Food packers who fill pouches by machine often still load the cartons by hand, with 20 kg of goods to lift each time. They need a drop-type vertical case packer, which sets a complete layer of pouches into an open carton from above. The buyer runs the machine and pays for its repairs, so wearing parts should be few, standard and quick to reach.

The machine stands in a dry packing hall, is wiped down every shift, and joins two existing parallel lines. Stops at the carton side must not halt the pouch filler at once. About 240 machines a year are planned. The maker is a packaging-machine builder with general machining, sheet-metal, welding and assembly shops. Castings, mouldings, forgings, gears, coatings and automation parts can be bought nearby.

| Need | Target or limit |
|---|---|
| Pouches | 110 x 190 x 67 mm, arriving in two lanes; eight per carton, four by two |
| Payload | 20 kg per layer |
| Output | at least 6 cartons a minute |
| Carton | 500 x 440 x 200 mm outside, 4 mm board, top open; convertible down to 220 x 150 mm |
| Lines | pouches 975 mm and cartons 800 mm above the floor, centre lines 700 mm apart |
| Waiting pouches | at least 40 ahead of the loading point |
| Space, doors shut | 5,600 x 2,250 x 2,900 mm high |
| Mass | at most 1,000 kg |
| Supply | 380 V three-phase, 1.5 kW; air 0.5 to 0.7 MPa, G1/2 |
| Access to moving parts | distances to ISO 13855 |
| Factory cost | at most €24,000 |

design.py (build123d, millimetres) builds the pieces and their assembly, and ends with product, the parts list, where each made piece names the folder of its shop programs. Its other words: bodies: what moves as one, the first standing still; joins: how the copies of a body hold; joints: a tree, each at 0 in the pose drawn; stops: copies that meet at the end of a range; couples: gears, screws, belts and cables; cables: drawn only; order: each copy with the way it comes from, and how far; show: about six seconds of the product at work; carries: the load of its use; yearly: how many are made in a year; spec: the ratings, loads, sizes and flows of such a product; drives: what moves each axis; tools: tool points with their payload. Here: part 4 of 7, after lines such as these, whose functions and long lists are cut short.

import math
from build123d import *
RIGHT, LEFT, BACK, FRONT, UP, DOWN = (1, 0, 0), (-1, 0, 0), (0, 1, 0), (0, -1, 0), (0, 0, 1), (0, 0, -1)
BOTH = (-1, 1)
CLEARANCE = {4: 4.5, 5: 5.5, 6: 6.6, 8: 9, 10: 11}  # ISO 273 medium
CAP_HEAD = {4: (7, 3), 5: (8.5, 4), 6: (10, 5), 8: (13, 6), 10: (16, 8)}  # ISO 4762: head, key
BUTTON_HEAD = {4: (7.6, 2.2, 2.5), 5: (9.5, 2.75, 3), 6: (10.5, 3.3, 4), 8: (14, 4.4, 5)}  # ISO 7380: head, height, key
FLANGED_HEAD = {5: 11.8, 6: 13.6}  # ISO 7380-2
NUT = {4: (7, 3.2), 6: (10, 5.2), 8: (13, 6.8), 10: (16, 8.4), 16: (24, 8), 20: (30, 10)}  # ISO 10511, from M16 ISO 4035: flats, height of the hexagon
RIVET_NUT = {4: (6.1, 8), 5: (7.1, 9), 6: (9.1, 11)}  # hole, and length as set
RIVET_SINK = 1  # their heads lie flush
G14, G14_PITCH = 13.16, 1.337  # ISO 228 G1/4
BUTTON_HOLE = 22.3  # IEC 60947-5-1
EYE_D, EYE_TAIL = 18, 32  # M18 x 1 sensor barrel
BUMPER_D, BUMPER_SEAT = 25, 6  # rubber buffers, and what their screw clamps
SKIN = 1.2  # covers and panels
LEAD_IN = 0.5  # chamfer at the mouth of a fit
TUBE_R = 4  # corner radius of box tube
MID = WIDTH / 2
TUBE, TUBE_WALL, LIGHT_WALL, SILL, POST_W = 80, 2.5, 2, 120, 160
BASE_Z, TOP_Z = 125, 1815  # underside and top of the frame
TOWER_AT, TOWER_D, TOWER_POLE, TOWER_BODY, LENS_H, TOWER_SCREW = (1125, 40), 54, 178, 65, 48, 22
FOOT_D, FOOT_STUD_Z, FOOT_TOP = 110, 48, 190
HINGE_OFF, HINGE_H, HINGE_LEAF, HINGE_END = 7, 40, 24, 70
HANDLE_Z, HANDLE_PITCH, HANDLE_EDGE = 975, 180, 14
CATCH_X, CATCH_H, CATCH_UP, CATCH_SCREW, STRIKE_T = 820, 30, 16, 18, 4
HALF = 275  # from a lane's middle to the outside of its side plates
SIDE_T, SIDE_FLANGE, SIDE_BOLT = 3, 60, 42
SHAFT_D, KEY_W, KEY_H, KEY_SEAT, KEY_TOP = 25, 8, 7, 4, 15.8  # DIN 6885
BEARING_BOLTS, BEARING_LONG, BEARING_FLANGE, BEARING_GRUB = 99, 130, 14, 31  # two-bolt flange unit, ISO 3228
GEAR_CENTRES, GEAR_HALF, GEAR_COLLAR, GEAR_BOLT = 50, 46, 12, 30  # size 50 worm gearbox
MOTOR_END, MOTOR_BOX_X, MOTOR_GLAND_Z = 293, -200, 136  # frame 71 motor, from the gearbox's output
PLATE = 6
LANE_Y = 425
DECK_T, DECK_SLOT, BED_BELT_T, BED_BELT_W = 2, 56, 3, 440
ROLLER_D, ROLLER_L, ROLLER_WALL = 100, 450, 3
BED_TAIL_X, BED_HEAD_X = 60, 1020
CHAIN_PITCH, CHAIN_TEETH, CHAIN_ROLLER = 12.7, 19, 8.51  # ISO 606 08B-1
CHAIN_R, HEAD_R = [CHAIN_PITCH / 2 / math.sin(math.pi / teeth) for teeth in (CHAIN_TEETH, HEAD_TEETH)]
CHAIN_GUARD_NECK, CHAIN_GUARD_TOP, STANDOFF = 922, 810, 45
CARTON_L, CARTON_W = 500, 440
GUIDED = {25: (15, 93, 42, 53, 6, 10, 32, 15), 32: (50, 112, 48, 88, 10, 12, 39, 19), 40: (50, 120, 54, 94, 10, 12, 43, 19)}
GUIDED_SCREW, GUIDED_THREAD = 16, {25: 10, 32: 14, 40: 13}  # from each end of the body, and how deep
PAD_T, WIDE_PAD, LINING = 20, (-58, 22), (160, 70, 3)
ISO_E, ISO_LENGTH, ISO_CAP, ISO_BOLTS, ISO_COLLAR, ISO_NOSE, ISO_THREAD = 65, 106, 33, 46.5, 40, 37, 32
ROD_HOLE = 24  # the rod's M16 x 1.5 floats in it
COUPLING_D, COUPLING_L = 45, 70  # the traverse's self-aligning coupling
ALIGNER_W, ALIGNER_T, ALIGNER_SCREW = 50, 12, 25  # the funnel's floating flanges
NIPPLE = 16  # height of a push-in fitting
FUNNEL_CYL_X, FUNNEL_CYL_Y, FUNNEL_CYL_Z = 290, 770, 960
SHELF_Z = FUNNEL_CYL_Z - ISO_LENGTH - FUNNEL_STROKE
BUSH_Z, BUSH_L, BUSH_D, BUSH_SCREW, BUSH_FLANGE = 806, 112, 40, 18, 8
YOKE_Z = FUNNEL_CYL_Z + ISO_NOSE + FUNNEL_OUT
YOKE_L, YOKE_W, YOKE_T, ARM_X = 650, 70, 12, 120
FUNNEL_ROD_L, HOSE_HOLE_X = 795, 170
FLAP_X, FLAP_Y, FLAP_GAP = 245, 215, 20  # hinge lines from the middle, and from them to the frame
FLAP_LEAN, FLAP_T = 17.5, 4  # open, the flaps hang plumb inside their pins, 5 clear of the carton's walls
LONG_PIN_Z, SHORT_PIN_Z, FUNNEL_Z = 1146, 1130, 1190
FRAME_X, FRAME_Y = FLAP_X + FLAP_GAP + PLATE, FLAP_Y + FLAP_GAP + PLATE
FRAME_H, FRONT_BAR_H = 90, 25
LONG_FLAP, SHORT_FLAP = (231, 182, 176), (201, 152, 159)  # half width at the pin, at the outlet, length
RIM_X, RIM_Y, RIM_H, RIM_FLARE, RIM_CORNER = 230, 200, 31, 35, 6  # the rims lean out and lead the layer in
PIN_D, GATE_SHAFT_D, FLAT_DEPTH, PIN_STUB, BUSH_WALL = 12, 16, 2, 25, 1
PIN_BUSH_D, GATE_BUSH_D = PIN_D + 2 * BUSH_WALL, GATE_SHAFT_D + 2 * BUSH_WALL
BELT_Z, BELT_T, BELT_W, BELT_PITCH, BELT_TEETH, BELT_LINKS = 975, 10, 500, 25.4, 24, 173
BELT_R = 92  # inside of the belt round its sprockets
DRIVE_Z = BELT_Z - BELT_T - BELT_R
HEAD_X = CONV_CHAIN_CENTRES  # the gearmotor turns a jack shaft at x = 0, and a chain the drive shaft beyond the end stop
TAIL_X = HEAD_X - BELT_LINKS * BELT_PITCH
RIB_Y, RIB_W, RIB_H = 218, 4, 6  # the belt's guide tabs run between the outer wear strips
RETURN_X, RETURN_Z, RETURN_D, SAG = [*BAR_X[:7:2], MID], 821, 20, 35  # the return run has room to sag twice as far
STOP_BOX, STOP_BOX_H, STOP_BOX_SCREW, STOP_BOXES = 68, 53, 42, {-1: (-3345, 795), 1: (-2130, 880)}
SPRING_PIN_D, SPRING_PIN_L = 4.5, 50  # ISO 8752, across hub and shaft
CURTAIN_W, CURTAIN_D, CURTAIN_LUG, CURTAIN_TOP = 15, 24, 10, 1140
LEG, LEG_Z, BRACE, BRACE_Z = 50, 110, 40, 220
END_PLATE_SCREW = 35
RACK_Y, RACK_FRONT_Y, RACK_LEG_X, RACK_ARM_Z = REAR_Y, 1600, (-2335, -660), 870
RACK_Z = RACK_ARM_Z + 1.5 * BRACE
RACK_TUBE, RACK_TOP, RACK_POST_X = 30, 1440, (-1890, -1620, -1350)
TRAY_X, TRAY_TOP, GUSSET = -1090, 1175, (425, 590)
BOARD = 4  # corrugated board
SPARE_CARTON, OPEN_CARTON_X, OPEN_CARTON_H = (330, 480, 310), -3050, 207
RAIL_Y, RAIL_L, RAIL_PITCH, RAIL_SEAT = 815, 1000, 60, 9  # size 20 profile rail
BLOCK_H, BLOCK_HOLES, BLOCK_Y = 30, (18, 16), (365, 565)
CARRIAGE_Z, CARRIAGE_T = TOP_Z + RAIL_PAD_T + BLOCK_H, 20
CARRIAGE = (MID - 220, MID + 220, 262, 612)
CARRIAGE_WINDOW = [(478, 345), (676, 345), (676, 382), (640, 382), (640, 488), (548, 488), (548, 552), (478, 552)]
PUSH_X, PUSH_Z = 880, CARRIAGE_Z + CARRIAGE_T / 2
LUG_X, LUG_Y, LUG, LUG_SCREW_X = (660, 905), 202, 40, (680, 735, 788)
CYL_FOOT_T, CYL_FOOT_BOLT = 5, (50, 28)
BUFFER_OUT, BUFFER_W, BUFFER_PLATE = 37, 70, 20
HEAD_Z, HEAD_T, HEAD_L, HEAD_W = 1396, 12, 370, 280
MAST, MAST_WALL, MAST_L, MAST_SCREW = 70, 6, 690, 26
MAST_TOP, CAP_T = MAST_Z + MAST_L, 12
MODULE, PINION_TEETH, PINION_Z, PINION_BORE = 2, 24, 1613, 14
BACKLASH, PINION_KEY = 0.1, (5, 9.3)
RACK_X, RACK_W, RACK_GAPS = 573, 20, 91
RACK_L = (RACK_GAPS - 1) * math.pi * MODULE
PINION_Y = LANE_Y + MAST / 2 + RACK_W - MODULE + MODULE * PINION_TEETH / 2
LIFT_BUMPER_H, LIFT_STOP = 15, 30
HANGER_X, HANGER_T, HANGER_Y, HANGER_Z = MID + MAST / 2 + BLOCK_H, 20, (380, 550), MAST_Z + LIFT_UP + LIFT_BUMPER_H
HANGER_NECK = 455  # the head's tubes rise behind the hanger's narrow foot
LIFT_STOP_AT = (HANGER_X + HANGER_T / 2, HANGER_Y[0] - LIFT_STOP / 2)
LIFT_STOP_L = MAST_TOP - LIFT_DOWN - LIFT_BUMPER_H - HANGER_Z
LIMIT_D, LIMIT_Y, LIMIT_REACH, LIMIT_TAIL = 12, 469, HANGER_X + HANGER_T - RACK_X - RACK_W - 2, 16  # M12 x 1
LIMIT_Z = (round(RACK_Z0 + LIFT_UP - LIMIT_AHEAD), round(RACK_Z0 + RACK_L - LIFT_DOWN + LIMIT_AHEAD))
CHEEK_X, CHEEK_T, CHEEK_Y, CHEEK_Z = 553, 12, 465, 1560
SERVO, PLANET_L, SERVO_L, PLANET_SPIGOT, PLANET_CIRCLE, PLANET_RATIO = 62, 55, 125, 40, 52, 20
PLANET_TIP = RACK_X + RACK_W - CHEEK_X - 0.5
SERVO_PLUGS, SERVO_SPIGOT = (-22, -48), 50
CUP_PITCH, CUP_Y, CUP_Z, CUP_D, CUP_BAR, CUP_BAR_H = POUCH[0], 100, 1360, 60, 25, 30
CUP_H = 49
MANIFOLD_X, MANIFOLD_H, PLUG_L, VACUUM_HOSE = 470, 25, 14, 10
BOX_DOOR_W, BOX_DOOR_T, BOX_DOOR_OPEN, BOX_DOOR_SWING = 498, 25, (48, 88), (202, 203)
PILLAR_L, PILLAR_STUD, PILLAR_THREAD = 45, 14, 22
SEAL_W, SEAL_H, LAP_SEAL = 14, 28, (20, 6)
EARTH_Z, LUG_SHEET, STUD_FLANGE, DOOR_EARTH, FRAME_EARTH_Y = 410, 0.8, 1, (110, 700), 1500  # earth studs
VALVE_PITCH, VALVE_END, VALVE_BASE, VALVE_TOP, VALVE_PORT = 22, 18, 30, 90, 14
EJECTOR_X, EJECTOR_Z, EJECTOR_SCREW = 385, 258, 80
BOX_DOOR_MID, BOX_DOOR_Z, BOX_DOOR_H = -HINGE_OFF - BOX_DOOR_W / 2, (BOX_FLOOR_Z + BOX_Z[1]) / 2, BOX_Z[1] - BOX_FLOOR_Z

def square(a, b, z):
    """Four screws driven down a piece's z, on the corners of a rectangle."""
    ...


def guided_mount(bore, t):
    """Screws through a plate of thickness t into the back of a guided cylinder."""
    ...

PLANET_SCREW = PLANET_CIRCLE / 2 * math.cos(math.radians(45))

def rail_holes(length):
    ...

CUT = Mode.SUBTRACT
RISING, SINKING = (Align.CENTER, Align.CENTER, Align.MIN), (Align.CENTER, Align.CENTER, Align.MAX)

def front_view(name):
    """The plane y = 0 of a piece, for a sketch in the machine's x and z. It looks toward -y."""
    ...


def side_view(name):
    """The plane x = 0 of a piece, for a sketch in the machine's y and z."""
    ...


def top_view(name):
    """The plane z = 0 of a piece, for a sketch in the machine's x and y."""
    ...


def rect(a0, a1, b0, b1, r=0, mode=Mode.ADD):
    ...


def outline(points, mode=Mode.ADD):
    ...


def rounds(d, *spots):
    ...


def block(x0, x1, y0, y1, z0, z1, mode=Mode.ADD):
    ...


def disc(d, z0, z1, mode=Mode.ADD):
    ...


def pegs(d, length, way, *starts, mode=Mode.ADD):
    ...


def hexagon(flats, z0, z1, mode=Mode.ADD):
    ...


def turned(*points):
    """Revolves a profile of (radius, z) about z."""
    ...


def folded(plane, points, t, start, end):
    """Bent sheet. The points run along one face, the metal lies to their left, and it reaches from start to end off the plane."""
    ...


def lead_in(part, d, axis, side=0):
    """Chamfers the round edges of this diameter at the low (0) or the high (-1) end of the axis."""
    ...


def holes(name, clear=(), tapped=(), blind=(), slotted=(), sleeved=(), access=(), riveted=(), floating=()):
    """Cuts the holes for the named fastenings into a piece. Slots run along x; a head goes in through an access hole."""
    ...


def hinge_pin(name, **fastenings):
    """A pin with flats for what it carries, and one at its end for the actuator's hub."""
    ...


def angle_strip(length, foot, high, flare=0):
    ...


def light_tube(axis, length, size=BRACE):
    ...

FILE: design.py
def make_rack_post():
    return light_tube("Z", RACK_TOP - RACK_TUBE - RACK_Z, RACK_TUBE)


def make_rack_rail():
    return light_tube("X", RACK_POST_X[2] - RACK_POST_X[0] + RACK_TUBE, RACK_TUBE)


def make_rack_tie():
    return light_tube("Y", RACK_Y - RACK_FRONT_Y - RACK_TUBE, RACK_TUBE)


def make_tray_post():
    return light_tube("Z", TRAY_TOP - RACK_TUBE - RACK_Z, RACK_TUBE)


def make_tray_rail():
    return light_tube("X", TRAY_X - RACK_POST_X[2], RACK_TUBE)


def make_rack_shelf():
    with BuildPart() as shelf:
        Box(TRAY_X - RACK_POST_X[0], RACK_Y - RACK_FRONT_Y - BRACE, SKIN, align=Align.MIN)
    return shelf.part


def make_rack_back():
    with BuildPart() as back:
        block(0, RACK_POST_X[2] - RACK_POST_X[0], 0, SKIN, 10, RACK_TOP - RACK_TUBE / 2 - RACK_Z)
    return back.part


# ======== Funnel


def make_funnel_bracket():
    half, reach, top, out = YOKE_L / 2 + 10, FUNNEL_CYL_Y - LANE_Y - HALF, BUSH_Z - SHELF_Z, 45
    with BuildPart() as bracket:
        folded(Plane.YZ, [(0, top - 22), (0, -PLATE), (reach + out, -PLATE)], PLATE, -half, half)
        folded(Plane.YZ, [(reach + out, top), (0, top), (0, top - 60)], PLATE, -60, 60)
        pegs(ISO_COLLAR + 0.5, PLATE, DOWN, *[(s * FUNNEL_CYL_X, reach, 0) for s in BOTH], mode=CUT)
        pegs(SHAFT_D + 3, PLATE, DOWN, (0, reach, 0), mode=CUT)
        pegs(BUSH_D + 0.5, PLATE, DOWN, (0, reach, top), mode=CUT)
        pegs(50, PLATE, DOWN, *[(s * HOSE_HOLE_X, reach, 0) for s in BOTH], mode=CUT)
        with BuildSketch(Plane.XZ):
            for s in BOTH:
                rect(s * 80, s * 260, 50, top - 70, 20)
        extrude(amount=-PLATE, mode=CUT)
        holes("Funnel bracket", clear=["funnel bracket", "funnel cylinders"], tapped=["ball bush"])
    return bracket.part


def make_funnel_rod():
    with BuildPart() as rod:
        disc(SHAFT_D, 0, FUNNEL_ROD_L)  # h6, as sold
        chamfer(rod.edges().filter_by(GeomType.CIRCLE), 1)
        holes("Funnel rod", blind=["funnel rod"])
    return rod.part


def make_funnel_yoke():
    with BuildPart() as yoke:
        Box(YOKE_L, YOKE_W, YOKE_T, align=RISING)
        with GridLocations(2 * FUNNEL_CYL_X, 0, 2, 1):
            Hole(ROD_HOLE / 2)
        holes("Funnel yoke", clear=["funnel rod"], tapped=["aligners"])
    return yoke.part


def make_funnel_arm():
    reach, seat = FUNNEL_CYL_Y - LANE_Y - FRAME_Y, YOKE_Z + YOKE_T - FUNNEL_Z
    with BuildPart() as arm:
        with BuildSketch(Plane.YZ):
            outline([(0, -5), (0, seat), (reach + 28, seat), (reach + 28, seat + 20), (reach - 30, -5)])
        extrude(amount=PLATE)
    return arm.part


def make_funnel_front_bar():
    pin = SHORT_PIN_Z - FUNNEL_Z
    with BuildPart() as bar:
        with BuildSketch(Plane.XZ):
            rect(-FRAME_X, FRAME_X, -FRONT_BAR_H, 0)
            for s in BOTH:
                rect(s * (FLAP_X - 14), s * FRAME_X, pin - 14, -5, 5)
                rounds(PIN_BUSH_D, (s * FLAP_X, pin))  # H7
        extrude(amount=-PLATE)
        lead_in(bar, PIN_BUSH_D, Axis.Y, -1)
    return bar.part


def make_funnel_rear_bar():
    with BuildPart() as bar:
        with BuildSketch(Plane.XZ):
            rect(-FRAME_X, FRAME_X, -FRAME_H, 0)
            rounds(PIN_BUSH_D, *[(s * FLAP_X, SHORT_PIN_Z - FUNNEL_Z) for s in BOTH])  # H7
        extrude(amount=-PLATE)
        lead_in(bar, PIN_BUSH_D, Axis.Y)
        holes("Funnel rear bar", tapped=["flap actuators"])
    return bar.part


def make_funnel_side_bar():
    with BuildPart() as bar:
        with BuildSketch(Plane.YZ):
            rect(PLATE - FRAME_Y, FRAME_Y - PLATE, SHORT_PIN_Z - FUNNEL_Z - 14, 0)
            rounds(PIN_BUSH_D, *[(s * FLAP_Y, LONG_PIN_Z - FUNNEL_Z) for s in BOTH])  # H7
        extrude(amount=PLATE)
        lead_in(bar, PIN_BUSH_D, Axis.X, -1)
        holes("Funnel side bar", tapped=["flap actuators"])
    return bar.part


def make_long_rim():
    return angle_strip(2 * (RIM_X - RIM_CORNER), FRAME_Y - RIM_Y, RIM_H, RIM_FLARE)


def make_short_rim():
    return angle_strip(2 * RIM_Y, FRAME_X - RIM_X, RIM_H, RIM_FLARE)


def make_long_flap_pin():
    return hinge_pin("Long flap pin", tapped=["flaps"], blind=["flap pins"])


def make_short_flap_pin():
    return hinge_pin("Short flap pin", tapped=["flaps"], blind=["flap pins"])

def flap(name, top, outlet, length):
    with BuildPart() as plate:
        with BuildSketch() as face:
            outline([(-top, 10), (-outlet, -length), (outlet, -length), (top, 10)])
            fillet(face.vertices(), 6)
        extrude(amount=FLAP_T)
        holes(name, clear=["flaps"])
    return plate.part


def make_long_flap():
    return flap("Long flap", *LONG_FLAP)


def make_short_flap():
    return flap("Short flap", *SHORT_FLAP)


# ======== Traverse, lift and head


def make_carriage_plate():
    x0, x1, y0, y1 = CARRIAGE
    with BuildPart() as plate:
        with BuildSketch(top_view("Carriage plate")) as face:
            outline([(x0, y0), (LUG_X[0], y0), (LUG_X[0], LUG_Y), (x1, LUG_Y), (x1, y1), (x0, y1)])
            fillet(face.vertices().sort_by_distance((LUG_X[0], y0))[0], 20)
        extrude(amount=CARRIAGE_T)
        with BuildSketch(top_view("Carriage plate")) as window:
            outline(CARRIAGE_WINDOW)
            fillet(window.vertices(), 8)
        extrude(amount=CARRIAGE_T, mode=CUT)
        holes("Carriage plate", clear=["carriage", "hanger", "cheek"], blind=["lug"])
    return plate.part


def make_carriage_lug():
    with BuildPart() as lug:
        block(LUG_X[0] - PUSH_X, LUG_X[1] - PUSH_X, -LUG / 2, LUG / 2, -LUG / 2, LUG / 2)
        pegs(16, LUG, BACK, (0, -LUG / 2, 0), mode=CUT)  # M16 x 1.5
        holes("Carriage lug", clear=["lug"])
    return lug.part


def make_cylinder_foot():
    with BuildPart() as foot:
        folded(Plane.YZ, [(-CYL_FOOT_BOLT[1] - 14, 0), (0, 0), (0, PUSH_Z - TOP_Z + 37)], CYL_FOOT_T, -ISO_E, ISO_E)
        pegs(ISO_COLLAR + 0.5, CYL_FOOT_T, FRONT, (0, 0, PUSH_Z - TOP_Z), mode=CUT)
        holes("Cylinder foot", clear=["traverse cylinder", "cylinder feet"])
    return foot.part


def make_hanger_plate():
    y0, y1 = HANGER_Y
    with BuildPart() as plate:
        with BuildSketch(side_view("Hanger plate")) as face:
            outline([(y0, HANGER_Z), (HANGER_NECK, HANGER_Z), (HANGER_NECK, CHEEK_Z), (y1, CHEEK_Z), (y1, CARRIAGE_Z), (y0, CARRIAGE_Z)])
            fillet(face.vertices().sort_by_distance((HANGER_NECK, CHEEK_Z))[0], 20)
            rounds(LIMIT_D, *[(LIMIT_Y, z) for z in LIMIT_Z])
        extrude(amount=HANGER_T)
        holes("Hanger plate", clear=["lift blocks"], blind=["hanger", "hanger back", "cable arm", "lift stop"])
    return plate.part


def make_lift_stop():
    with BuildPart() as bar:
        Box(LIFT_STOP, LIFT_STOP, LIFT_STOP_L, align=RISING)
        holes("Lift stop", clear=["lift stop"], blind=["lift bumpers"])
    return bar.part


def make_hanger_cheek():
    with BuildPart() as plate:
        with BuildSketch(side_view("Hanger cheek")):
            rect(CHEEK_Y, HANGER_Y[1], CHEEK_Z, CARRIAGE_Z)
            rounds(PLANET_SPIGOT, (PINION_Y, PINION_Z))  # H7 for the gearbox's spigot
        extrude(amount=CHEEK_T)
        chamfer(plate.edges().filter_by(GeomType.CIRCLE).sort_by(Axis.X)[0], 0.3)
        holes("Hanger cheek", clear=["gearbox"], tapped=["hose arms"], blind=["cheek", "hanger back"])
    return plate.part


def make_hanger_back():
    with BuildPart() as plate:
        with BuildSketch(front_view("Hanger back")):
            rect(CHEEK_X, HANGER_X + HANGER_T, CHEEK_Z, CARRIAGE_Z - 20)
        extrude(amount=-CHEEK_T)
        holes("Hanger back", clear=["hanger back"])
    return plate.part


def column_section():
    """Outline and void of the lift column's extrusion: two flutes in the front and the left face, solid corners for screws."""
    h, v, corner = MAST / 2, MAST / 2 - MAST_WALL, 16
    flutes = [(m + a, depth - h) for m in (-16, 16) for a, depth in ((-3, 0), (-2, 2), (2, 2), (3, 0))]
    outside = [(-h, -h), *flutes, (h, -h), (h, h), (-h, h), *[(y, -x) for x, y in flutes]]
    void = [(corner - v, -v), (v - corner, -v), (v, corner - v), (v, v - corner), (v - corner, v), (corner - v, v), (-v, v - corner), (-v, corner - v)]
    return outside, void


def make_lift_column():
    outside, void = column_section()
    with BuildPart() as column:
        with BuildSketch():
            outline(outside)
            outline(void, CUT)
        extrude(amount=MAST_L)
        holes("Lift column", clear=["rack"], access=["rack"], tapped=["lift rail", "hose arms"], blind=["head plate", "column cap"])
    return column.part


def make_column_cap():
    half, (x, y) = MAST / 2, (LIFT_STOP_AT[0] - MID, LIFT_STOP_AT[1] - LANE_Y)
    ear = BUMPER_D / 2
    with BuildPart() as cap:
        with BuildSketch() as face:  # its ear lands on the upper buffer
            outline([(-half, half), (-half, -half), (0, y - ear), (x + ear, y - ear), (x + ear, y + ear), (x - ear - 3, y + ear), (half, 0), (half, half)])
            fillet(face.vertices(), 6)
        extrude(amount=CAP_T)
        holes("Column cap", clear=["column cap"])
    return cap.part


def make_lift_rack():
    pitch, line, slope = math.pi * MODULE, RACK_W / 2 - MODULE, math.tan(math.radians(20))
    flank = [(line + depth, (pitch / 2 + BACKLASH) / 2 + depth * slope) for depth in (-1.25 * MODULE, 1.25 * MODULE)]
    with BuildPart() as rack:
        Box(RACK_W, RACK_W, RACK_L, align=RISING)
        with BuildSketch(Plane.YZ):
            with Locations(*[(0, k * pitch) for k in range(RACK_GAPS)]):
                outline([(y, -z) for y, z in flank] + flank[::-1])
        extrude(amount=RACK_W, both=True, mode=CUT)
        holes("Lift rack", blind=["rack"])
    return rack.part


def make_pinion():
    pitch = MODULE * PINION_TEETH / 2
    base, root, tip = pitch * math.cos(math.radians(20)), pitch - 1.25 * MODULE, pitch + MODULE

    def involute(r):
        angle = math.acos(min(base / r, 1))
        return math.tan(angle) - angle

    def flank(r, side):
        angle = (math.pi * MODULE / 2 - BACKLASH) / (2 * pitch) + involute(pitch) - involute(r)
        return (r * math.cos(angle), side * r * math.sin(angle))

    with BuildSketch() as tooth:
        with BuildLine():
            for s in BOTH:
                Line(flank(root - 1, s), flank(base, s))
                Spline(*[flank(base + (tip - base) * (k / 5) ** 2, s) for k in range(6)])
            ThreePointArc(flank(tip, -1), (tip, 0), flank(tip, 1))
            Line(flank(root - 1, -1), flank(root - 1, 1))
        make_face()
    with BuildPart() as pinion:
        with BuildSketch():
            Circle(root)
            with PolarLocations(0, PINION_TEETH):
                add(tooth.sketch)
            rounds(PINION_BORE, (0, 0))  # H7
            rect(0, PINION_KEY[1], -PINION_KEY[0] / 2, PINION_KEY[0] / 2, mode=CUT)  # DIN 6885
        extrude(amount=RACK_W)
        Cone(PINION_BORE / 2 + LEAD_IN, PINION_BORE / 2 - LEAD_IN, 2 * LEAD_IN, align=RISING, mode=CUT)
    return pinion.part


def make_head_plate():
    with BuildPart() as plate:
        with BuildSketch():
            Rectangle(HEAD_L, HEAD_W)
            with GridLocations(CUP_PITCH, 2 * CUP_Y, 2, 2):
                Circle(11, mode=CUT)
            with GridLocations(HEAD_L, 2 * CUP_Y, 2, 2):
                SlotCenterToCenter(HEAD_L - 3 * CUP_PITCH, 22, mode=CUT)  # the sliding cups' fittings move here
            with Locations((-95, -76)):
                SlotCenterToCenter(65, 12, mode=CUT)  # for the grip cylinders' tubes
        extrude(amount=HEAD_T)
        holes("Head plate", clear=["head plate", "grip cylinders", "fixed bars"], tapped=["manifolds"])
    return plate.part


def make_fixed_cup_bar():
    with BuildPart() as bar:
        Box(CUP_PITCH + 30, CUP_BAR, HEAD_Z - CUP_Z, align=RISING)
        with GridLocations(CUP_PITCH, 0, 2, 1):
            Hole(G14 / 2)
        holes("Fixed cup bar", blind=["fixed bars"])
    return bar.part


def make_sliding_cup_bar():
    with BuildPart() as bar:
        Box(CUP_BAR, 2 * CUP_Y + 30, CUP_BAR_H, align=RISING)
        with GridLocations(0, 2 * CUP_Y, 1, 2):
            Hole(G14 / 2)
        holes("Sliding cup bar", clear=["sliding bars"])
    return bar.part


# ======== Bought parts: fasteners


def make_cap_screw(d, length):
    head, key = CAP_HEAD[d]
    with BuildPart() as screw:
        turned((0, -length), (d / 2 - 0.5, -length), (d / 2, 0.5 - length), (d / 2, 0), (head / 2, 0), (head / 2, 0.9 * d), (head / 2 - 0.1 * d, d), (0, d))
        hexagon(key, 0.45 * d, d, CUT)
    return screw.part


def make_button_screw(d, length):
    head, high, key = BUTTON_HEAD[d]
    with BuildPart() as screw:
        turned((0, -length), (d / 2 - 0.5, -length), (d / 2, 0.5 - length), (d / 2, 0), (head / 2, 0), (0.46 * head, 0.4 * high), (0.62 * key, high), (0, high))
        hexagon(key, 0.4 * high, high, CUT)
    return screw.part


def make_flanged_screw(d, length):
    with BuildPart() as screw:
        add(make_button_screw(d, length))
        disc(FLANGED_HEAD[d], 0, 1)
    return screw.part


def make_countersunk_screw(d, length):
    with BuildPart() as screw:
        turned((0, -length), (d / 2 - 0.5, -length), (d / 2, 0.5 - length), (d / 2, -0.62 * d), (1.12 * d, 0), (0, 0))
        hexagon(BUTTON_HEAD[d][2], -0.44 * d, 0, CUT)
    return screw.part


def make_set_screw(d, length):
    with BuildPart() as screw:
        turned((0, -length), (d / 2 - 0.6, -length), (d / 2, 0.6 - length), (d / 2, 0), (0, 0))
        hexagon(d / 2, -0.4 * d, 0, CUT)
    return screw.part


def make_nut(d):
    flats, high = NUT[d]
    with BuildPart() as nut:
        hexagon(flats, 0, high)
        disc(d, 0, high, CUT)
    return nut.part


def make_insert_nut(d):
    flats, high = NUT[d]
    with BuildPart() as nut:
        add(make_nut(d))
        turned((d / 2, high), (0.47 * flats, high), (0.4 * flats, high + 0.3 * max(d, 6)), (d / 2, high + 0.3 * max(d, 6)))
    return nut.part


def make_spring_pin():
    with BuildPart() as pin:  # as it sits in its hole, with the slit shut
        Cylinder(SPRING_PIN_D / 2, SPRING_PIN_L)
        chamfer(pin.edges().filter_by(GeomType.CIRCLE), 0.4)
        Hole(SPRING_PIN_D / 2 - 1)
    return pin.part


def make_clinch_nut():
    with BuildPart() as nut:
        turned((3, -0.9), (4.35, -0.9), (4.35, 0), (5.5, 0), (5.5, 4), (3, 4))
    return nut.part


def make_rivet_nut(d):
    hole, length = RIVET_NUT[d]
    with BuildPart() as nut:  # without the bulge that setting raises behind the sheet
        turned((d / 2, -length), (hole / 2, -length), (hole / 2, -RIVET_SINK), (hole / 2 + RIVET_SINK, 0), (d / 2, 0))
    return nut.part


def make_pinion_washer():
    with BuildPart() as washer:
        turned((3.2, 0), (9, 0), (9, 1.6), (3.2, 1.6))
    return washer.part


def make_key(length):
    with BuildPart() as key:
        with BuildSketch():
            SlotOverall(length, KEY_W)
        extrude(amount=KEY_H)
    return key.part


def make_standoff():
    with BuildPart() as standoff:
        hexagon(10, 0, STANDOFF)
        disc(6, -PLATE, 0)
        disc(6, STANDOFF - 14, STANDOFF, CUT)
    return standoff.part


def make_pillar():
    with BuildPart() as pillar:
        hexagon(17, 0, PILLAR_L)
        turned((0, PILLAR_L), (4, PILLAR_L), (4, PILLAR_L + PILLAR_STUD - 0.8), (3.2, PILLAR_L + PILLAR_STUD), (0, PILLAR_L + PILLAR_STUD))
        disc(8, 0, PILLAR_THREAD, CUT)
    return pillar.part


def make_bumper(high):
    with BuildPart() as bumper:
        turned((2.75, 0), (BUMPER_D / 2, 0), (BUMPER_D / 2, high), (5, high), (5, BUMPER_SEAT), (2.75, BUMPER_SEAT))
    return bumper.part


def make_door_seal():
    with BuildPart() as seal:  # a hollow profile, drawn solid
        with BuildSketch():
            RectangleRounded(BOX_DOOR_H - 6 * SKIN, BOX_DOOR_W - 6 * SKIN, 3)
            Rectangle(BOX_DOOR_H - 6 * SKIN - 2 * SEAL_W, BOX_DOOR_W - 6 * SKIN - 2 * SEAL_W, mode=CUT)
        extrude(amount=SEAL_H)
    return seal.part


def make_lap_seal():
    with BuildPart() as seal:
        Box(BOX_DOOR_H - 6 * SKIN, *LAP_SEAL, align=RISING)
    return seal.part


def make_star_knob():
    with BuildPart() as knob:
        turned((0, 0), (3.4, 0), (4, 0.6), (4, 20), (9, 20), (9, 30), (23, 37), (23, 43), (19, 46), (0, 46))
        with Locations((0, 0, 25)), PolarLocations(26, 5):
            Cylinder(9, 25, align=RISING, mode=CUT)
    return knob.part


# ======== Bought parts: feet and fittings


def make_foot():
    with BuildPart() as base:
        turned((0, 0), (FOOT_D / 2, 0), (FOOT_D / 2, 8), (FOOT_D / 2 - 12, 18), (20, 30), (16, 38), (8, 38), (8, 30), (12, 30), (12, 18), (0, 18))
    return base.part


def make_foot_stud(d):
    with BuildPart() as stud:
        turned((0, 18), (12, 18), (12, 30), (8, 30), (8, FOOT_STUD_Z), (d / 2, FOOT_STUD_Z), (d / 2, FOOT_TOP - 1), (d / 2 - 1, FOOT_TOP), (0, FOOT_TOP))
        hexagon(24, FOOT_STUD_Z - 9, FOOT_STUD_Z)
    return stud.part


def tube_end(size, deep, thread=0):
    with BuildPart() as plug:
        with BuildSketch():
            RectangleRounded(size, size, TUBE_R)
        extrude(amount=4)
        with BuildSketch():
            RectangleRounded(size - 2 * LIGHT_WALL, size - 2 * LIGHT_WALL, TUBE_R - LIGHT_WALL + 0.5)
        extrude(amount=-deep)
        chamfer(plug.edges().group_by(Axis.Z)[0], 1)
        if thread:
            disc(thread, -deep, 4, CUT)
    return plug.part


def make_tube_plug():
    return tube_end(BRACE, 15)


def make_leg_insert():
    return tube_end(LEG, 36, 16)


def hinge_leaf(side, hand, z0):
    disc(12, z0, z0 + HINGE_H)
    block(0, side * HINGE_LEAF, hand * (HINGE_OFF - 3), hand * HINGE_OFF, z0, z0 + HINGE_H)


def make_pin_leaf(hand):
    with BuildPart() as leaf:
        hinge_leaf(-1, hand, -HINGE_H)
        turned((0, 0), (3.5, 0), (3.5, 29), (2.5, 30), (0, 30))
    return leaf.part


def make_socket_leaf(hand):
    with BuildPart() as leaf:
        hinge_leaf(1, hand, 0)
        disc(7.1, 0, 32, CUT)
    return leaf.part


def make_door_handle():
    half = HANDLE_PITCH / 2
    with BuildPart() as handle:
        with BuildLine():
            FilletPolyline((-half, 0, 0), (-half, 0, 42), (half, 0, 42), (half, 0, 0), radius=22)
        with BuildSketch(Plane((-half, 0, 0))):
            RectangleRounded(20, 22, 7)
        sweep()
        pegs(6, 14, UP, (-half, 0, 0), (half, 0, 0), mode=CUT)
    return handle.part


def make_strike():
    with BuildPart() as strike:
        turned((2.75, 0), (10, 0), (10, STRIKE_T), (5.6, STRIKE_T), (2.75, STRIKE_T - 2.85))
    return strike.part


def carton(length, width, high, flaps):
    """A slotted carton, open. flaps: the way that a side looks, the flap's length, and how far it leans out."""
    with BuildPart() as box:
        Box(length, width, high, align=RISING)
        block(BOARD - length / 2, length / 2 - BOARD, BOARD - width / 2, width / 2 - BOARD, BOARD, high, CUT)
        for turn, reach, lean in flaps:
            out, wide = (length, width) if turn % 180 == 0 else (width, length)
            with Locations(Rot(0, 0, turn) * Pos((out - BOARD) / 2, 0, high - BOARD / 2) * Rot(0, lean, 0)):
                Box(BOARD, wide - 4 * BOARD, reach, align=RISING)
    return box.part


def make_open_carton():
    return carton(CARTON_L, CARTON_W, OPEN_CARTON_H, [(0, 180, 53), (180, 215, 35)])


def make_spare_carton():
    return carton(*SPARE_CARTON, [(turn, 130, 0) for turn in (0, 180)] + [(turn, 130, 25) for turn in (90, 270)])


# ======== Bought parts: conveyor drives


def make_bearing_housing():
    half, ear, waist = BEARING_BOLTS / 2, (BEARING_LONG - BEARING_BOLTS) / 2, 34
    c = (waist - ear) / half
    s = math.sqrt(1 - c * c)
    with BuildPart() as housing:
        with BuildSketch():
            Circle(waist)
            with GridLocations(BEARING_BOLTS, 0, 2, 1):
                Circle(ear)
            for k in BOTH:
                outline([(k * waist * c, waist * s), (k * (half + ear * c), ear * s), (k * (half + ear * c), -ear * s), (k * waist * c, -waist * s)])
            rounds(11.5, (-half, 0), (half, 0))
        extrude(amount=BEARING_FLANGE)
        turned((0, BEARING_FLANGE), (32, BEARING_FLANGE), (30, 27), (0, 27))
        pegs(6, 12, BACK, (0, 28, 21))  # grease nipple
        disc(34, 0, 27, CUT)
        disc(40.1, 11.95, 20.05, CUT)  # ball track
    return housing.part


def make_bearing_ring():
    with BuildPart() as ring:
        disc(33.7, 1.7, 35.8)
        disc(40, 12, 20)  # the balls and their cage
        disc(SHAFT_D, 0, 36, CUT)
        lead_in(ring, SHAFT_D, Axis.Z)
        pegs(6, 20, BACK, (0, 0, BEARING_GRUB), mode=CUT)
    return ring.part


def keyed_bore(length):
    disc(SHAFT_D, -length, length, CUT)
    block(0, KEY_TOP, -KEY_W / 2, KEY_W / 2, -length, length, CUT)


def make_worm_gearbox():
    with BuildPart() as case:
        block(-60, 60, -42, 42, -60, 84)
        fillet(case.edges().filter_by(Axis.Y), 12)
        pegs(104, 2 * GEAR_HALF, BACK, (0, -GEAR_HALF, 0))
        pegs(64, 12, LEFT, (-58, 0, GEAR_CENTRES))
        pegs(105, 10, LEFT, (-70, 0, GEAR_CENTRES))  # IEC 71 B14 flange
        pegs(40.1, 2 * GEAR_HALF, BACK, (0, -GEAR_HALF, 0), mode=CUT)
        pegs(86, 24.2, BACK, (0, -12.1, 0), mode=CUT)
        pegs(18.1, 125.1, RIGHT, (-80, 0, GEAR_CENTRES), mode=CUT)
        for s in BOTH:
            pegs(8, 13, (0, -s, 0), *[(a * GEAR_BOLT, s * GEAR_HALF, b * GEAR_BOLT) for a in BOTH for b in BOTH], mode=CUT)
    return case.part


def make_motor_housing():
    with BuildPart() as motor:
        pegs(138, 58, RIGHT, (-MOTOR_END, 0, GEAR_CENTRES))  # fan cowl
        fillet(motor.edges().sort_by(Axis.X)[0], 14)
        pegs(122, 130, LEFT, (-108, 0, GEAR_CENTRES))
        pegs(132, 16, LEFT, (-100, 0, GEAR_CENTRES))
        pegs(105, 22, LEFT, (-80, 0, GEAR_CENTRES))
        with BuildSketch(Plane((-116, 0, GEAR_CENTRES), BACK, RIGHT)):
            with PolarLocations(63.5, 24):
                Rectangle(10, 3)  # fins
        extrude(amount=-119)
        block(MOTOR_BOX_X, MOTOR_BOX_X + 84, -42, 42, GEAR_CENTRES + 45, GEAR_CENTRES + 102)  # terminal box
        pegs(20, NIPPLE, LEFT, (MOTOR_BOX_X, 0, MOTOR_GLAND_Z))
        pegs(18.1, 200, LEFT, (-80, 0, GEAR_CENTRES), mode=CUT)
        pegs(69, 70.2, LEFT, (-134.9, 0, GEAR_CENTRES), mode=CUT)
        pegs(116, 36, RIGHT, (4 - MOTOR_END, 0, GEAR_CENTRES), mode=CUT)
        with BuildSketch(Plane((-MOTOR_END, 0, GEAR_CENTRES), BACK, RIGHT)):
            with GridLocations(0, 12, 1, 6):
                Rectangle(72, 6)  # grille
        extrude(amount=5, mode=CUT)
    return motor.part


def make_motor_rotor():
    with BuildPart() as rotor:
        pegs(18, 325, LEFT, (45, 0, GEAR_CENTRES))  # shaft and worm
        pegs(68, 70, LEFT, (-135, 0, GEAR_CENTRES))
        with BuildSketch(Plane((-260, 0, GEAR_CENTRES), BACK, RIGHT)):
            with PolarLocations(28, 6):
                Rectangle(48, 3)  # fan
        extrude(amount=-20)
    return rotor.part


def make_worm_wheel():
    with BuildPart() as wheel:
        disc(40, -GEAR_HALF - GEAR_COLLAR, GEAR_HALF)
        disc(80, -12, 12)
        keyed_bore(GEAR_HALF + GEAR_COLLAR)
        pegs(6, 25, BACK, (0, 0, -GEAR_HALF - GEAR_COLLAR / 2), mode=CUT)
    return wheel.part


def make_chain_sprocket(teeth=CHAIN_TEETH, r=CHAIN_R):
    with BuildPart() as sprocket:
        with BuildSketch():
            Circle(r + 2.6)
            with PolarLocations(r, teeth, 90):
                Circle(0.55 * CHAIN_ROLLER, mode=CUT)
        extrude(amount=3.6, both=True)
        disc(60, 3.6, 24.4)
        keyed_bore(30)
        pegs(6, 35, BACK, (0, 0, 14), mode=CUT)
    return sprocket.part


def chain_loop(centres, near, far):
    """The area inside a tight loop round two wheels of these radii."""
    lean = (near - far) / centres
    rise = math.sqrt(1 - lean * lean)
    low, high = [[(x + r * lean, s * r * rise) for x, r in ((0, near), (centres, far))] for s in BOTH]
    with BuildSketch() as area:
        with BuildLine():
            Line(low[0], low[1])
            ThreePointArc(low[1], (centres + far, 0), high[1])
            Line(high[1], high[0])
            ThreePointArc(high[0], (-near, 0), low[0])
        make_face()
    return area.sketch


def make_chain(centres, teeth=CHAIN_TEETH, far=CHAIN_R):
    """From a small wheel at the origin to a wheel with these teeth and this radius."""
    runs = [(k * CHAIN_PITCH, s * (CHAIN_R + (far - CHAIN_R) * k * CHAIN_PITCH / centres)) for s in BOTH for k in range(2, int(centres / CHAIN_PITCH) - 1)]
    outside, inside = [chain_loop(centres, CHAIN_R + d, far + d) for d in (5.9, -5.9)]
    with BuildPart() as chain:
        with BuildSketch(Plane.XY.offset(3.9), Plane.XY.offset(-7.2)):  # the plates as two bands
            add(outside)
            add(inside, mode=CUT)
        extrude(amount=3.3)
        with BuildSketch():
            with Locations(*runs):
                Circle(CHAIN_ROLLER / 2)
            for x, way, count, r in ((0, 1, CHAIN_TEETH, CHAIN_R), (centres, -1, teeth, far)):
                with Locations(*[Pos(x, 0) * Rot(0, 0, 90 + way * k * 360 / count) * Pos(r - 0.4, 0) for k in range(count // 2 + 1)]):
                    Circle(CHAIN_ROLLER / 2)
        extrude(amount=3.9, both=True)
    return chain.part


def make_carton_belt():
    span = BED_HEAD_X - BED_TAIL_X
    with BuildPart() as belt:
        with BuildSketch(Plane.XZ), Locations((span / 2, 0)):
            SlotCenterToCenter(span, ROLLER_D + 2 * BED_BELT_T)
            SlotCenterToCenter(span, ROLLER_D, mode=CUT)
        extrude(amount=BED_BELT_W / 2, both=True)
    return belt.part


def make_belt_sprocket():
    with BuildPart() as sprocket:
        with BuildSketch():
            Circle(BELT_R)
            with PolarLocations(BELT_R, BELT_TEETH):
                outline([(-1, -5), (5, 0), (-1, 5)])
            with PolarLocations(58, 6):
                Circle(19, mode=CUT)
        extrude(amount=14, both=True)
        disc(60, 14, 30)
        keyed_bore(30)
        pegs(6, 35, BACK, (0, 0, 22), mode=CUT)
    return sprocket.part


def belt_loop(r):
    """The area inside the layer of the belt that lies at radius r on the sprockets. Its return run sags from bar to bar."""
    z = RETURN_Z + RETURN_D / 2 + 0.2 - DRIVE_Z + BELT_R + BELT_T - r
    with BuildSketch() as area:
        with BuildLine():
            Line((TAIL_X, r), (HEAD_X, r))
            for x, bar, way in ((TAIL_X, RETURN_X[0], -1), (HEAD_X, RETURN_X[-1], 1)):
                rise = math.atan2(z, abs(x - bar)) + math.asin(r / math.hypot(z, x - bar))
                leaves = (x - way * r * math.sin(rise), -r * math.cos(rise))
                ThreePointArc((x, r), (x + way * r, 0), leaves)
                Line(leaves, (bar, z))
            for a, b in zip(RETURN_X, RETURN_X[1:]):
                ThreePointArc((a, z), ((a + b) / 2, z - SAG), (b, z))
        make_face()
    return area.sketch


def make_product_belt():
    pockets = [Pos(HEAD_X - k * BELT_PITCH, BELT_R) * Rot(0, 0, 90) for k in range(1, BELT_LINKS)]
    pockets += [Pos(x, 0) * Rot(0, 0, 90 + way * k * 360 / BELT_TEETH) * Pos(BELT_R, 0) for x, way in ((HEAD_X, -1), (TAIL_X, 1)) for k in range(BELT_TEETH // 2 + 3)]
    outside, deck, inside, tabs = [belt_loop(r) for r in (BELT_R + BELT_T, BELT_R + BELT_T - 1, BELT_R, BELT_R - RIB_H)]
    with BuildPart() as belt:
        with BuildSketch(Plane.XZ):
            add(outside)
            add(inside, mode=CUT)
            with Locations(*pockets):  # the hinges, in which the sprockets pull; the return run is plain
                outline([(-1, -7), (7, 0), (-1, 7)], CUT)
            with Locations(*pockets[: BELT_LINKS - 1]):  # free rollers stand 1 above the deck; on the upper run each row is drawn as a rib
                outline([(BELT_T - 1, -8), (BELT_T + 1, -8), (BELT_T + 1, 8), (BELT_T - 1, 8)], CUT)
        extrude(amount=BELT_W / 2, both=True)
        with BuildSketch(*[Plane.XZ.offset(s * RIB_Y) for s in BOTH]):  # each row of guide tabs is drawn as a rib
            add(deck)
            add(tabs, mode=CUT)
        extrude(amount=RIB_W / 2, both=True)
    return belt.part


# ======== Bought parts: guides and the lift's drive


def rail_profile(length, play=0.0, mode=Mode.ADD):
    half = [(10 + play, 0), (10 + play, 8), (7.3 + play, 10), (7.3 + play, 12), (10 + play, 14), (10 + play, 17.5 + play)]
    with BuildSketch(Plane.YZ) as section:
        outline(half + [(-y, z) for y, z in half[::-1]])
    extrude(section.sketch, length / 2, both=True, mode=mode)


def make_profile_rail(length):
    with BuildPart() as rail:
        rail_profile(length)
        with Locations(*[(x, 0, 17.5) for x in rail_holes(length)]):
            CounterBoreHole(3, 4.75, 17.5 - RAIL_SEAT)
    return rail.part


def make_rail_block():
    with BuildPart() as carriage:
        block(-25.25, 25.25, -22, 22, 4.6, BLOCK_H)
        block(-38.75, 38.75, -21, 21, 4.6, BLOCK_H - 1.3)  # end caps with their seals
        rail_profile(80, 0.05, CUT)
        pegs(5, 6.5, DOWN, *[seat.position for seat in square(*BLOCK_HOLES, BLOCK_H)], mode=CUT)
    return carriage.part


def make_ball_bush():
    with BuildPart() as bush:
        disc(62, 0, BUSH_FLANGE)
        disc(BUSH_D, BUSH_FLANGE - BUSH_L, 0)
        disc(SHAFT_D + 0.04, -BUSH_L, BUSH_FLANGE, CUT)
        pegs(5.5, BUSH_FLANGE, UP, *[seat.position for seat in square(BUSH_SCREW, BUSH_SCREW, 0)], mode=CUT)
    return bush.part


def make_flanged_bush(d, length):
    bore, seat, flange = d / 2 + 0.04, d / 2 + BUSH_WALL + 0.03, d / 2 + 4
    with BuildPart() as bush:
        turned((bore, -1), (flange, -1), (flange, 0), (seat, 0), (seat, length - 0.5), (seat - 0.3, length), (bore, length))
    return bush.part


def make_shock_absorber():
    seat = -BUFFER_OUT - BUFFER_PLATE
    with BuildPart() as absorber:  # its plunger is drawn pushed in
        turned((0, 0), (9, 0), (9, -10), (4, -10), (4, -12), (10, -12), (10, -105), (0, -105))
        hexagon(27, seat - 6, seat)
    return absorber.part


def make_planetary_case():
    with BuildPart() as case:
        with BuildSketch(Plane.XY, Plane.XY.offset(18 - PLANET_L)):
            RectangleRounded(SERVO + 8, SERVO + 8, 6)
        extrude(amount=-18)
        disc(SERVO + 4, -PLANET_L, 0)
        disc(PLANET_SPIGOT - 0.02, 0, 4)
        lead_in(case, PLANET_SPIGOT - 0.02, Axis.Z, -1)
        disc(17.1, -PLANET_L, 4, CUT)
        disc(40.1, -25.05, -14.95, CUT)
        disc(26.1, -PLANET_L + 4.95, -25, CUT)
        disc(SERVO_SPIGOT, -PLANET_L, 3.5 - PLANET_L, CUT)
        pegs(5, 10, DOWN, *[seat.position for seat in square(PLANET_SCREW, PLANET_SCREW, 0)], mode=CUT)
        pegs(5, 10, UP, *[seat.position for seat in square(25, 25, -PLANET_L)], mode=CUT)
    return case.part


def make_planetary_output():
    shoulder = RACK_X - CHEEK_X
    with BuildPart() as output:
        disc(40, -25, -15)  # planet carrier
        disc(17, -15, shoulder)
        disc(PINION_BORE, shoulder, PLANET_TIP)
        lead_in(output, PINION_BORE, Axis.Z, -1)
        block(4, 9, -PINION_KEY[0] / 2, PINION_KEY[0] / 2, shoulder + 1, PLANET_TIP - 1)  # key
        disc(6, PLANET_TIP - 17, PLANET_TIP, CUT)
    return output.part


def make_planetary_input():
    with BuildPart() as hub:
        disc(26, 5 - PLANET_L, -25.5)  # clamping hub and sun wheel
        disc(14, -PLANET_L, 26 - PLANET_L, CUT)
        block(0, 9.3, -2.5, 2.5, -PLANET_L, 26 - PLANET_L, CUT)
    return hub.part


def make_servo_motor():
    with BuildPart() as motor:
        with BuildSketch():
            RectangleRounded(SERVO, SERVO, 4)
        extrude(amount=-SERVO_L)
        with Locations(*square(27, 27, -8)):
            Box(16, 16, SERVO_L, align=SINKING, mode=CUT)  # room for the screws
        for z in SERVO_PLUGS:
            block(-11, 11, SERVO / 2, SERVO / 2 + NIPPLE, z - 11, z + 11)  # keyed sockets: power and brake, encoder
        disc(SERVO_SPIGOT - 0.02, 0, 3)
        disc(14.1, 8 - SERVO_L, 3, CUT)
        disc(31, -70.05, -14.95, CUT)
        disc(41, -90.5, -79.5, CUT)
        pegs(5.5, 8, DOWN, *[seat.position for seat in square(25, 25, 0)], mode=CUT)
    return motor.part


def make_servo_rotor():
    with BuildPart() as rotor:
        disc(14, 10 - SERVO_L, 25)
        disc(30, -70, -15)  # magnets
        disc(40, -90, -80)  # brake disc
        block(4, 8.1, -2.5, 2.5, 5, 24)  # key
    return rotor.part


# ======== Bought parts: air


def make_iso_cylinder(stroke):
    long = ISO_LENGTH + stroke
    with BuildPart() as body:
        with BuildSketch(Plane.XY, Plane.XY.offset(ISO_CAP - long)):
            RectangleRounded(ISO_E, ISO_E, 6.5)
        extrude(amount=-ISO_CAP)
        with BuildSketch(Plane.XY.offset(-ISO_CAP)):
            RectangleRounded(ISO_E - 3, ISO_E - 3, 8)
            with GridLocations(ISO_E - 3, 24, 2, 2):
                Rectangle(8, 5.2, mode=CUT)  # sensor slots
        extrude(amount=2 * ISO_CAP - long)
        for z in (-ISO_CAP - 35, ISO_CAP + 5 - long):
            block(26, ISO_E / 2, 9, 15, z, z + 30)  # reed switches
        disc(ISO_COLLAR, -long - 4, 27)
        pegs(16, NIPPLE, BACK, (0, ISO_E / 2, -ISO_CAP / 2), (0, ISO_E / 2, ISO_CAP / 2 - long))  # flow controls
        disc(50, ISO_CAP - long, -ISO_CAP, CUT)
        disc(20.1, -ISO_CAP, 27, CUT)
        for z, way in ((0, DOWN), (-long, UP)):
            pegs(8, 17, way, *[seat.position for seat in square(ISO_BOLTS / 2, ISO_BOLTS / 2, z)], mode=CUT)
    return body.part


def make_iso_piston(stroke):
    back, front, tip = ISO_CAP - ISO_LENGTH - stroke, -ISO_CAP - stroke, ISO_NOSE + ISO_THREAD
    with BuildPart() as piston:
        turned((0, back), (24.9, back), (24.9, front), (10, front), (10, ISO_NOSE), (8, ISO_NOSE), (8, tip - 1), (7, tip), (0, tip))
    return piston.part


def make_rod_coupling():
    with BuildPart() as coupling:  # its ball and its floating seat are drawn solid
        turned((0, -ISO_THREAD), (7, -ISO_THREAD), (8, 1 - ISO_THREAD), (8, 0), (0, 0))
        hexagon(27, 0, COUPLING_L)
        disc(COUPLING_D, 12, COUPLING_L - 20)
        disc(16, COUPLING_L - ISO_THREAD, COUPLING_L, CUT)
    return coupling.part


def make_rod_aligner():
    with BuildPart() as aligner:  # its nut floats in the flange, and is drawn in one with it
        with BuildSketch():
            RectangleRounded(ALIGNER_W, YOKE_W, 8)
            rounds(16, (0, 0))
            rounds(CLEARANCE[8], *[(0, s * ALIGNER_SCREW) for s in BOTH])
        extrude(amount=ALIGNER_T)
    return aligner.part


def make_guided_cylinder(bore):
    stroke, wide, high, long, _, _, rods, _ = GUIDED[bore]
    with BuildPart() as body:
        block(-wide / 2, wide / 2, -high / 2, high / 2, -long, 0)
        chamfer(body.edges().filter_by(Axis.Z), 2)
        pegs(11, NIPPLE, RIGHT, (wide / 2, 0, -12), (wide / 2, 0, 12 - long))  # flow controls
        block(-8, -4, -high / 2 - 1, -high / 2, -32, -8)  # reed switches
        block(4, 8, -high / 2 - 1, -high / 2, 8 - long, 32 - long)
        disc(bore, 10 - long, 22 - long + stroke, CUT)
        disc(12.1, -30, 0, CUT)
        pegs(bore / 2 + 4.1, long, DOWN, (-rods, 0, 0), (rods, 0, 0), mode=CUT)
        pegs(6, GUIDED_THREAD[bore], FRONT, *[seat.position for seat in guided_mount(bore, 0)], mode=CUT)
    return body.part


def make_guided_slide(bore):
    _, wide, high, long, gap, plate, rods, screws = GUIDED[bore]
    with BuildPart() as slide:
        block(1 - wide / 2, wide / 2 - 1, 2 - high / 2, high / 2 - 2, gap, gap + plate)
        disc(12, 10 - long, gap)
        disc(bore - 0.2, 10 - long, 22 - long)
        pegs(bore / 2 + 4, long + gap - 1, DOWN, (-rods, 0, gap), (rods, 0, gap))
        pegs(6, plate, UP, (-screws, 0, gap), (screws, 0, gap), mode=CUT)
    return slide.part


def make_vane_actuator(d, length, screws, thread, shaft_d):
    with BuildPart() as case:
        disc(d, 0, length)
        chamfer(case.edges().sort_by(Axis.Z)[-1], 1)
        pegs(9, NIPPLE, UP, *[(0, s * screws, length) for s in BOTH])  # ports
        disc(shaft_d + 10.1, 0, length, CUT)
        disc(shaft_d + 16.2, 9.95, length - 9.95, CUT)
        pegs(CLEARANCE[thread], length, UP, *[(s * screws, 0, 0) for s in BOTH], mode=CUT)
    return case.part


def make_vane_hub(length, d):
    with BuildPart() as hub:
        disc(d + 10, 1.5, length + 1)
        disc(d + 16, 10, length - 10)
        with BuildSketch():
            Circle(d / 2 + 0.02)
            rect(d / 2 - FLAT_DEPTH + 0.02, d, -d, d, mode=CUT)
        extrude(amount=PIN_STUB, mode=CUT)
        disc(CLEARANCE[5], 0, length + 1, CUT)
    return hub.part


def make_brake_lining():
    with BuildPart() as lining:
        Box(*LINING, align=RISING)
    return lining.part


def make_cup_fitting():
    with BuildPart() as fitting:
        hexagon(17, -6, 0)
        disc(G14, 0, 9.5)
        disc(12, -15, -6)
        disc(6, -15, 9.5, CUT)
    return fitting.part


def make_suction_cup():
    outside = [(9.2, -6), (9.2, -15), (24, -24), (24, -27), (16, -36), (CUP_D / 2, -CUP_H)]
    with BuildPart() as cup:
        turned(*outside, *[(r - 3.2, z) for r, z in outside[::-1]])
    return cup.part


def make_push_in_fitting():
    with BuildPart() as fitting:
        disc(G14, -9, 0)
        hexagon(17, 0, 22)
        disc(14, 22, 30)
        disc(6, -9, 30, CUT)
    return fitting.part


def make_vacuum_manifold():
    with BuildPart() as manifold:
        Box(28, 64, MANIFOLD_H, align=RISING)
        pegs(16, NIPPLE, UP, (0, 0, MANIFOLD_H))
        pegs(10, PLUG_L, DOWN, (0, 0, MANIFOLD_H + NIPPLE), mode=CUT)
        pegs(16, 4, RIGHT, (14, 0, 16))
        for s in BOTH:
            pegs(12, 8, (0, s, 0), (-7, s * 32, 14), (7, s * 32, 14))
        pegs(5.5, MANIFOLD_H, UP, (0, -25, 0), (0, 25, 0), mode=CUT)
    return manifold.part


def make_blanking_plug():
    with BuildPart() as plug:
        turned((0, -PLUG_L), (4.4, -PLUG_L), (5, 0.6 - PLUG_L), (5, 10), (6.5, 10), (6.5, 16), (0, 16))
    return plug.part


def make_valve_island(count):
    half = count * VALVE_PITCH / 2 + VALVE_END
    stations = [(k - (count - 1) / 2) * VALVE_PITCH for k in range(count)]
    with BuildPart() as island:
        block(-half, half, -35, 35, 0, VALVE_BASE)
        for x in stations:
            block(x - 10, x + 10, -30, 33, VALVE_BASE, VALVE_TOP - NIPPLE)
        pegs(13, NIPPLE, DOWN, *[(x, s * VALVE_PORT, VALVE_TOP) for x in stations for s in BOTH])
        for s in BOTH:
            pegs(18, NIPPLE, (s, 0, 0), *[(s * half, k * VALVE_PORT, VALVE_BASE / 2) for k in BOTH])  # air, and the coils' plug
        pegs(5.5, VALVE_BASE, UP, *[(s * (half - VALVE_END / 2), 0, 0) for s in BOTH], mode=CUT)
    return island.part


def make_ejector():
    with BuildPart() as ejector:
        block(-95, 95, -66, -30, 0, 40)
        fillet(ejector.edges().filter_by(Axis.X), 4)
        for s in BOTH:
            block(s * (EJECTOR_SCREW - 9), s * (EJECTOR_SCREW + 9), -36, 9, 0, 4)
        pegs(22, NIPPLE, UP, (-45, -48, 40))  # vacuum
        pegs(14, NIPPLE, RIGHT, (95, -48, 20))  # air
        pegs(5.5, 4, UP, *[(s * EJECTOR_SCREW, 0, 0) for s in BOTH], mode=CUT)
    return ejector.part


def make_air_service_unit():
    with BuildPart() as unit:
        block(-15, 15, -46, 46, 0, 5)
        block(-90, 90, -24, 24, 5, 65)
        pegs(44, 95, FRONT, (-32, -24, 38))  # filter bowl
        pegs(36, 60, BACK, (-32, 24, 38))  # regulator
        pegs(22, 26, BACK, (-72, 24, 38))  # lockable valve
        block(40, 80, 24, 70, 20, 55)  # coil of the soft-start and dump valve
        pegs(42, 18, UP, (-32, 0, 65))  # gauge
        pegs(20, NIPPLE, RIGHT, (90, 0, 38))
        pegs(20.96, 14, RIGHT, (-90, 0, 38), mode=CUT)  # inlet, ISO 228 G1/2
        pegs(6.6, 5, UP, *[(0, s * END_PLATE_SCREW, 0) for s in BOTH], mode=CUT)
    return unit.part


# ======== Bought parts: electrics


def make_earth_stud():
    with BuildPart() as stud:
        turned((0, 0), (6.5, 0), (6.5, STUD_FLANGE), (3, STUD_FLANGE), (3, 11.5), (2.5, 12), (0, 12))
    return stud.part


def make_lock_washer():
    with BuildPart() as washer:
        turned((3.2, 0), (5.5, 0), (5.5, LUG_SHEET), (3.2, LUG_SHEET))
    return washer.part

def make_earth_lug():
    with BuildPart() as lug:
        turned((3.2, 0), (6, 0), (6, LUG_SHEET), (3.2, LUG_SHEET))
        block(5, 22, -2.5, 2.5, 0, LUG_SHEET)
        pegs(6, 12, RIGHT, (10, 0, 3.4))
    return lug.part


def make_grommet(wide, high, wall):
    """A rubber edging for an opening in a wall, with a lip on each side."""
    with BuildPart() as grommet:
        for grow, z0, z1, mode in ((4, -2, 0, Mode.ADD), (0, 0, wall, Mode.ADD), (8, wall, wall + 2, Mode.ADD), (-6, -2, wall + 2, CUT)):
            with BuildSketch(Plane.XY.offset(z0)):
                if wide > high:
                    SlotOverall(wide + grow, high + grow)
                else:
                    Circle((high + grow) / 2)
            extrude(amount=z1 - z0, mode=mode)
    return grommet.part


def make_tower_base():
    top = TOWER_POLE + TOWER_BODY
    with BuildPart() as base:
        turned((5, -4), (6.9, -4), (6.9, 0), (30, 0), (30, 8), (16, 8), (15, 60), (11, 64), (11, TOWER_POLE - 8), (TOWER_D / 2, TOWER_POLE), (TOWER_D / 2, top), (0, top), (0, TOWER_POLE), (5, TOWER_POLE))
        pegs(4.5, 8, UP, *[(s * TOWER_SCREW, 0, 0) for s in BOTH], mode=CUT)
    return base.part


def make_lens():
    r = TOWER_D / 2
    with BuildPart() as lens:
        turned((r - 3, 0), (r, 0), (r, LENS_H - 2), (r - 1, LENS_H), (0, LENS_H), (0, LENS_H - 3), (r - 3, LENS_H - 3))
    return lens.part


def make_photo_eye():
    with BuildPart() as eye:
        disc(EYE_D, -22, 19)
        hexagon(24, -4, 0)
        disc(12, -EYE_TAIL, -22)  # M12 plug
    return eye.part


def make_limit_switch():
    with BuildPart() as switch:
        disc(LIMIT_D, -LIMIT_TAIL, LIMIT_REACH)
        hexagon(17, -4, 0)
    return switch.part


def make_light_curtain(high):
    with BuildPart() as stick:
        Box(high, CURTAIN_W, CURTAIN_D, align=RISING)
        Box(high + 2 * CURTAIN_LUG + 12, CURTAIN_W, 8, align=RISING)
        block(2 - high / 2, high / 2 - 2, CURTAIN_W / 2 - 1, CURTAIN_W / 2, 7, CURTAIN_D - 7, CUT)  # window
        pegs(CLEARANCE[4], 8, UP, *[(s * (high / 2 + CURTAIN_LUG), 0, 0) for s in BOTH], mode=CUT)
    return stick.part


def make_stop_box():
    with BuildPart() as box:
        with BuildSketch():
            RectangleRounded(STOP_BOX, STOP_BOX, 6)
        extrude(amount=STOP_BOX_H)
        Box(2 * STOP_BOX_SCREW + 14, 16, SIDE_T, align=RISING)
        pegs(16, 12, FRONT, (0, -STOP_BOX / 2, STOP_BOX_H / 2))  # gland
        disc(22, STOP_BOX_H - 17, STOP_BOX_H, CUT)
        pegs(CLEARANCE[5], SIDE_T, UP, *[(s * STOP_BOX_SCREW, 0, 0) for s in BOTH], mode=CUT)
    return box.part


def make_door_switch():
    with BuildPart() as switch:
        block(-26, 26, 0, 26, 0, CATCH_H)
        fillet(switch.edges().filter_by(Axis.Z), 3)
        pegs(20, 0.6, BACK, (0, 0, CATCH_UP), mode=CUT)
        pegs(16, 0.6, BACK, (0, 0, CATCH_UP))  # the magnet's pole
        pegs(5.5, CATCH_H, UP, *[(s * CATCH_SCREW, 13, 0) for s in BOTH], mode=CUT)
    return switch.part


def make_sensor_box():
    with BuildPart() as box:
        block(-64, 64, -24, 24, 0, 42)
        fillet(box.edges().group_by(Axis.Z)[-1], 3)
        block(-80, 80, -12, 12, 0, 8)
        pegs(12, 6, DOWN, *[(x, 0, 42) for x in (-45, -15, 15, 45)], mode=CUT)  # M12 sockets
        pegs(4.5, 8, UP, (-72, 0, 0), (72, 0, 0), mode=CUT)
    return box.part


def make_legend_plate():
    with BuildPart() as plate:
        with BuildSketch():
            rect(-20, 20, -20, 38, 3)
            rounds(BUTTON_HOLE, (0, 0))
        extrude(amount=1)
    return plate.part
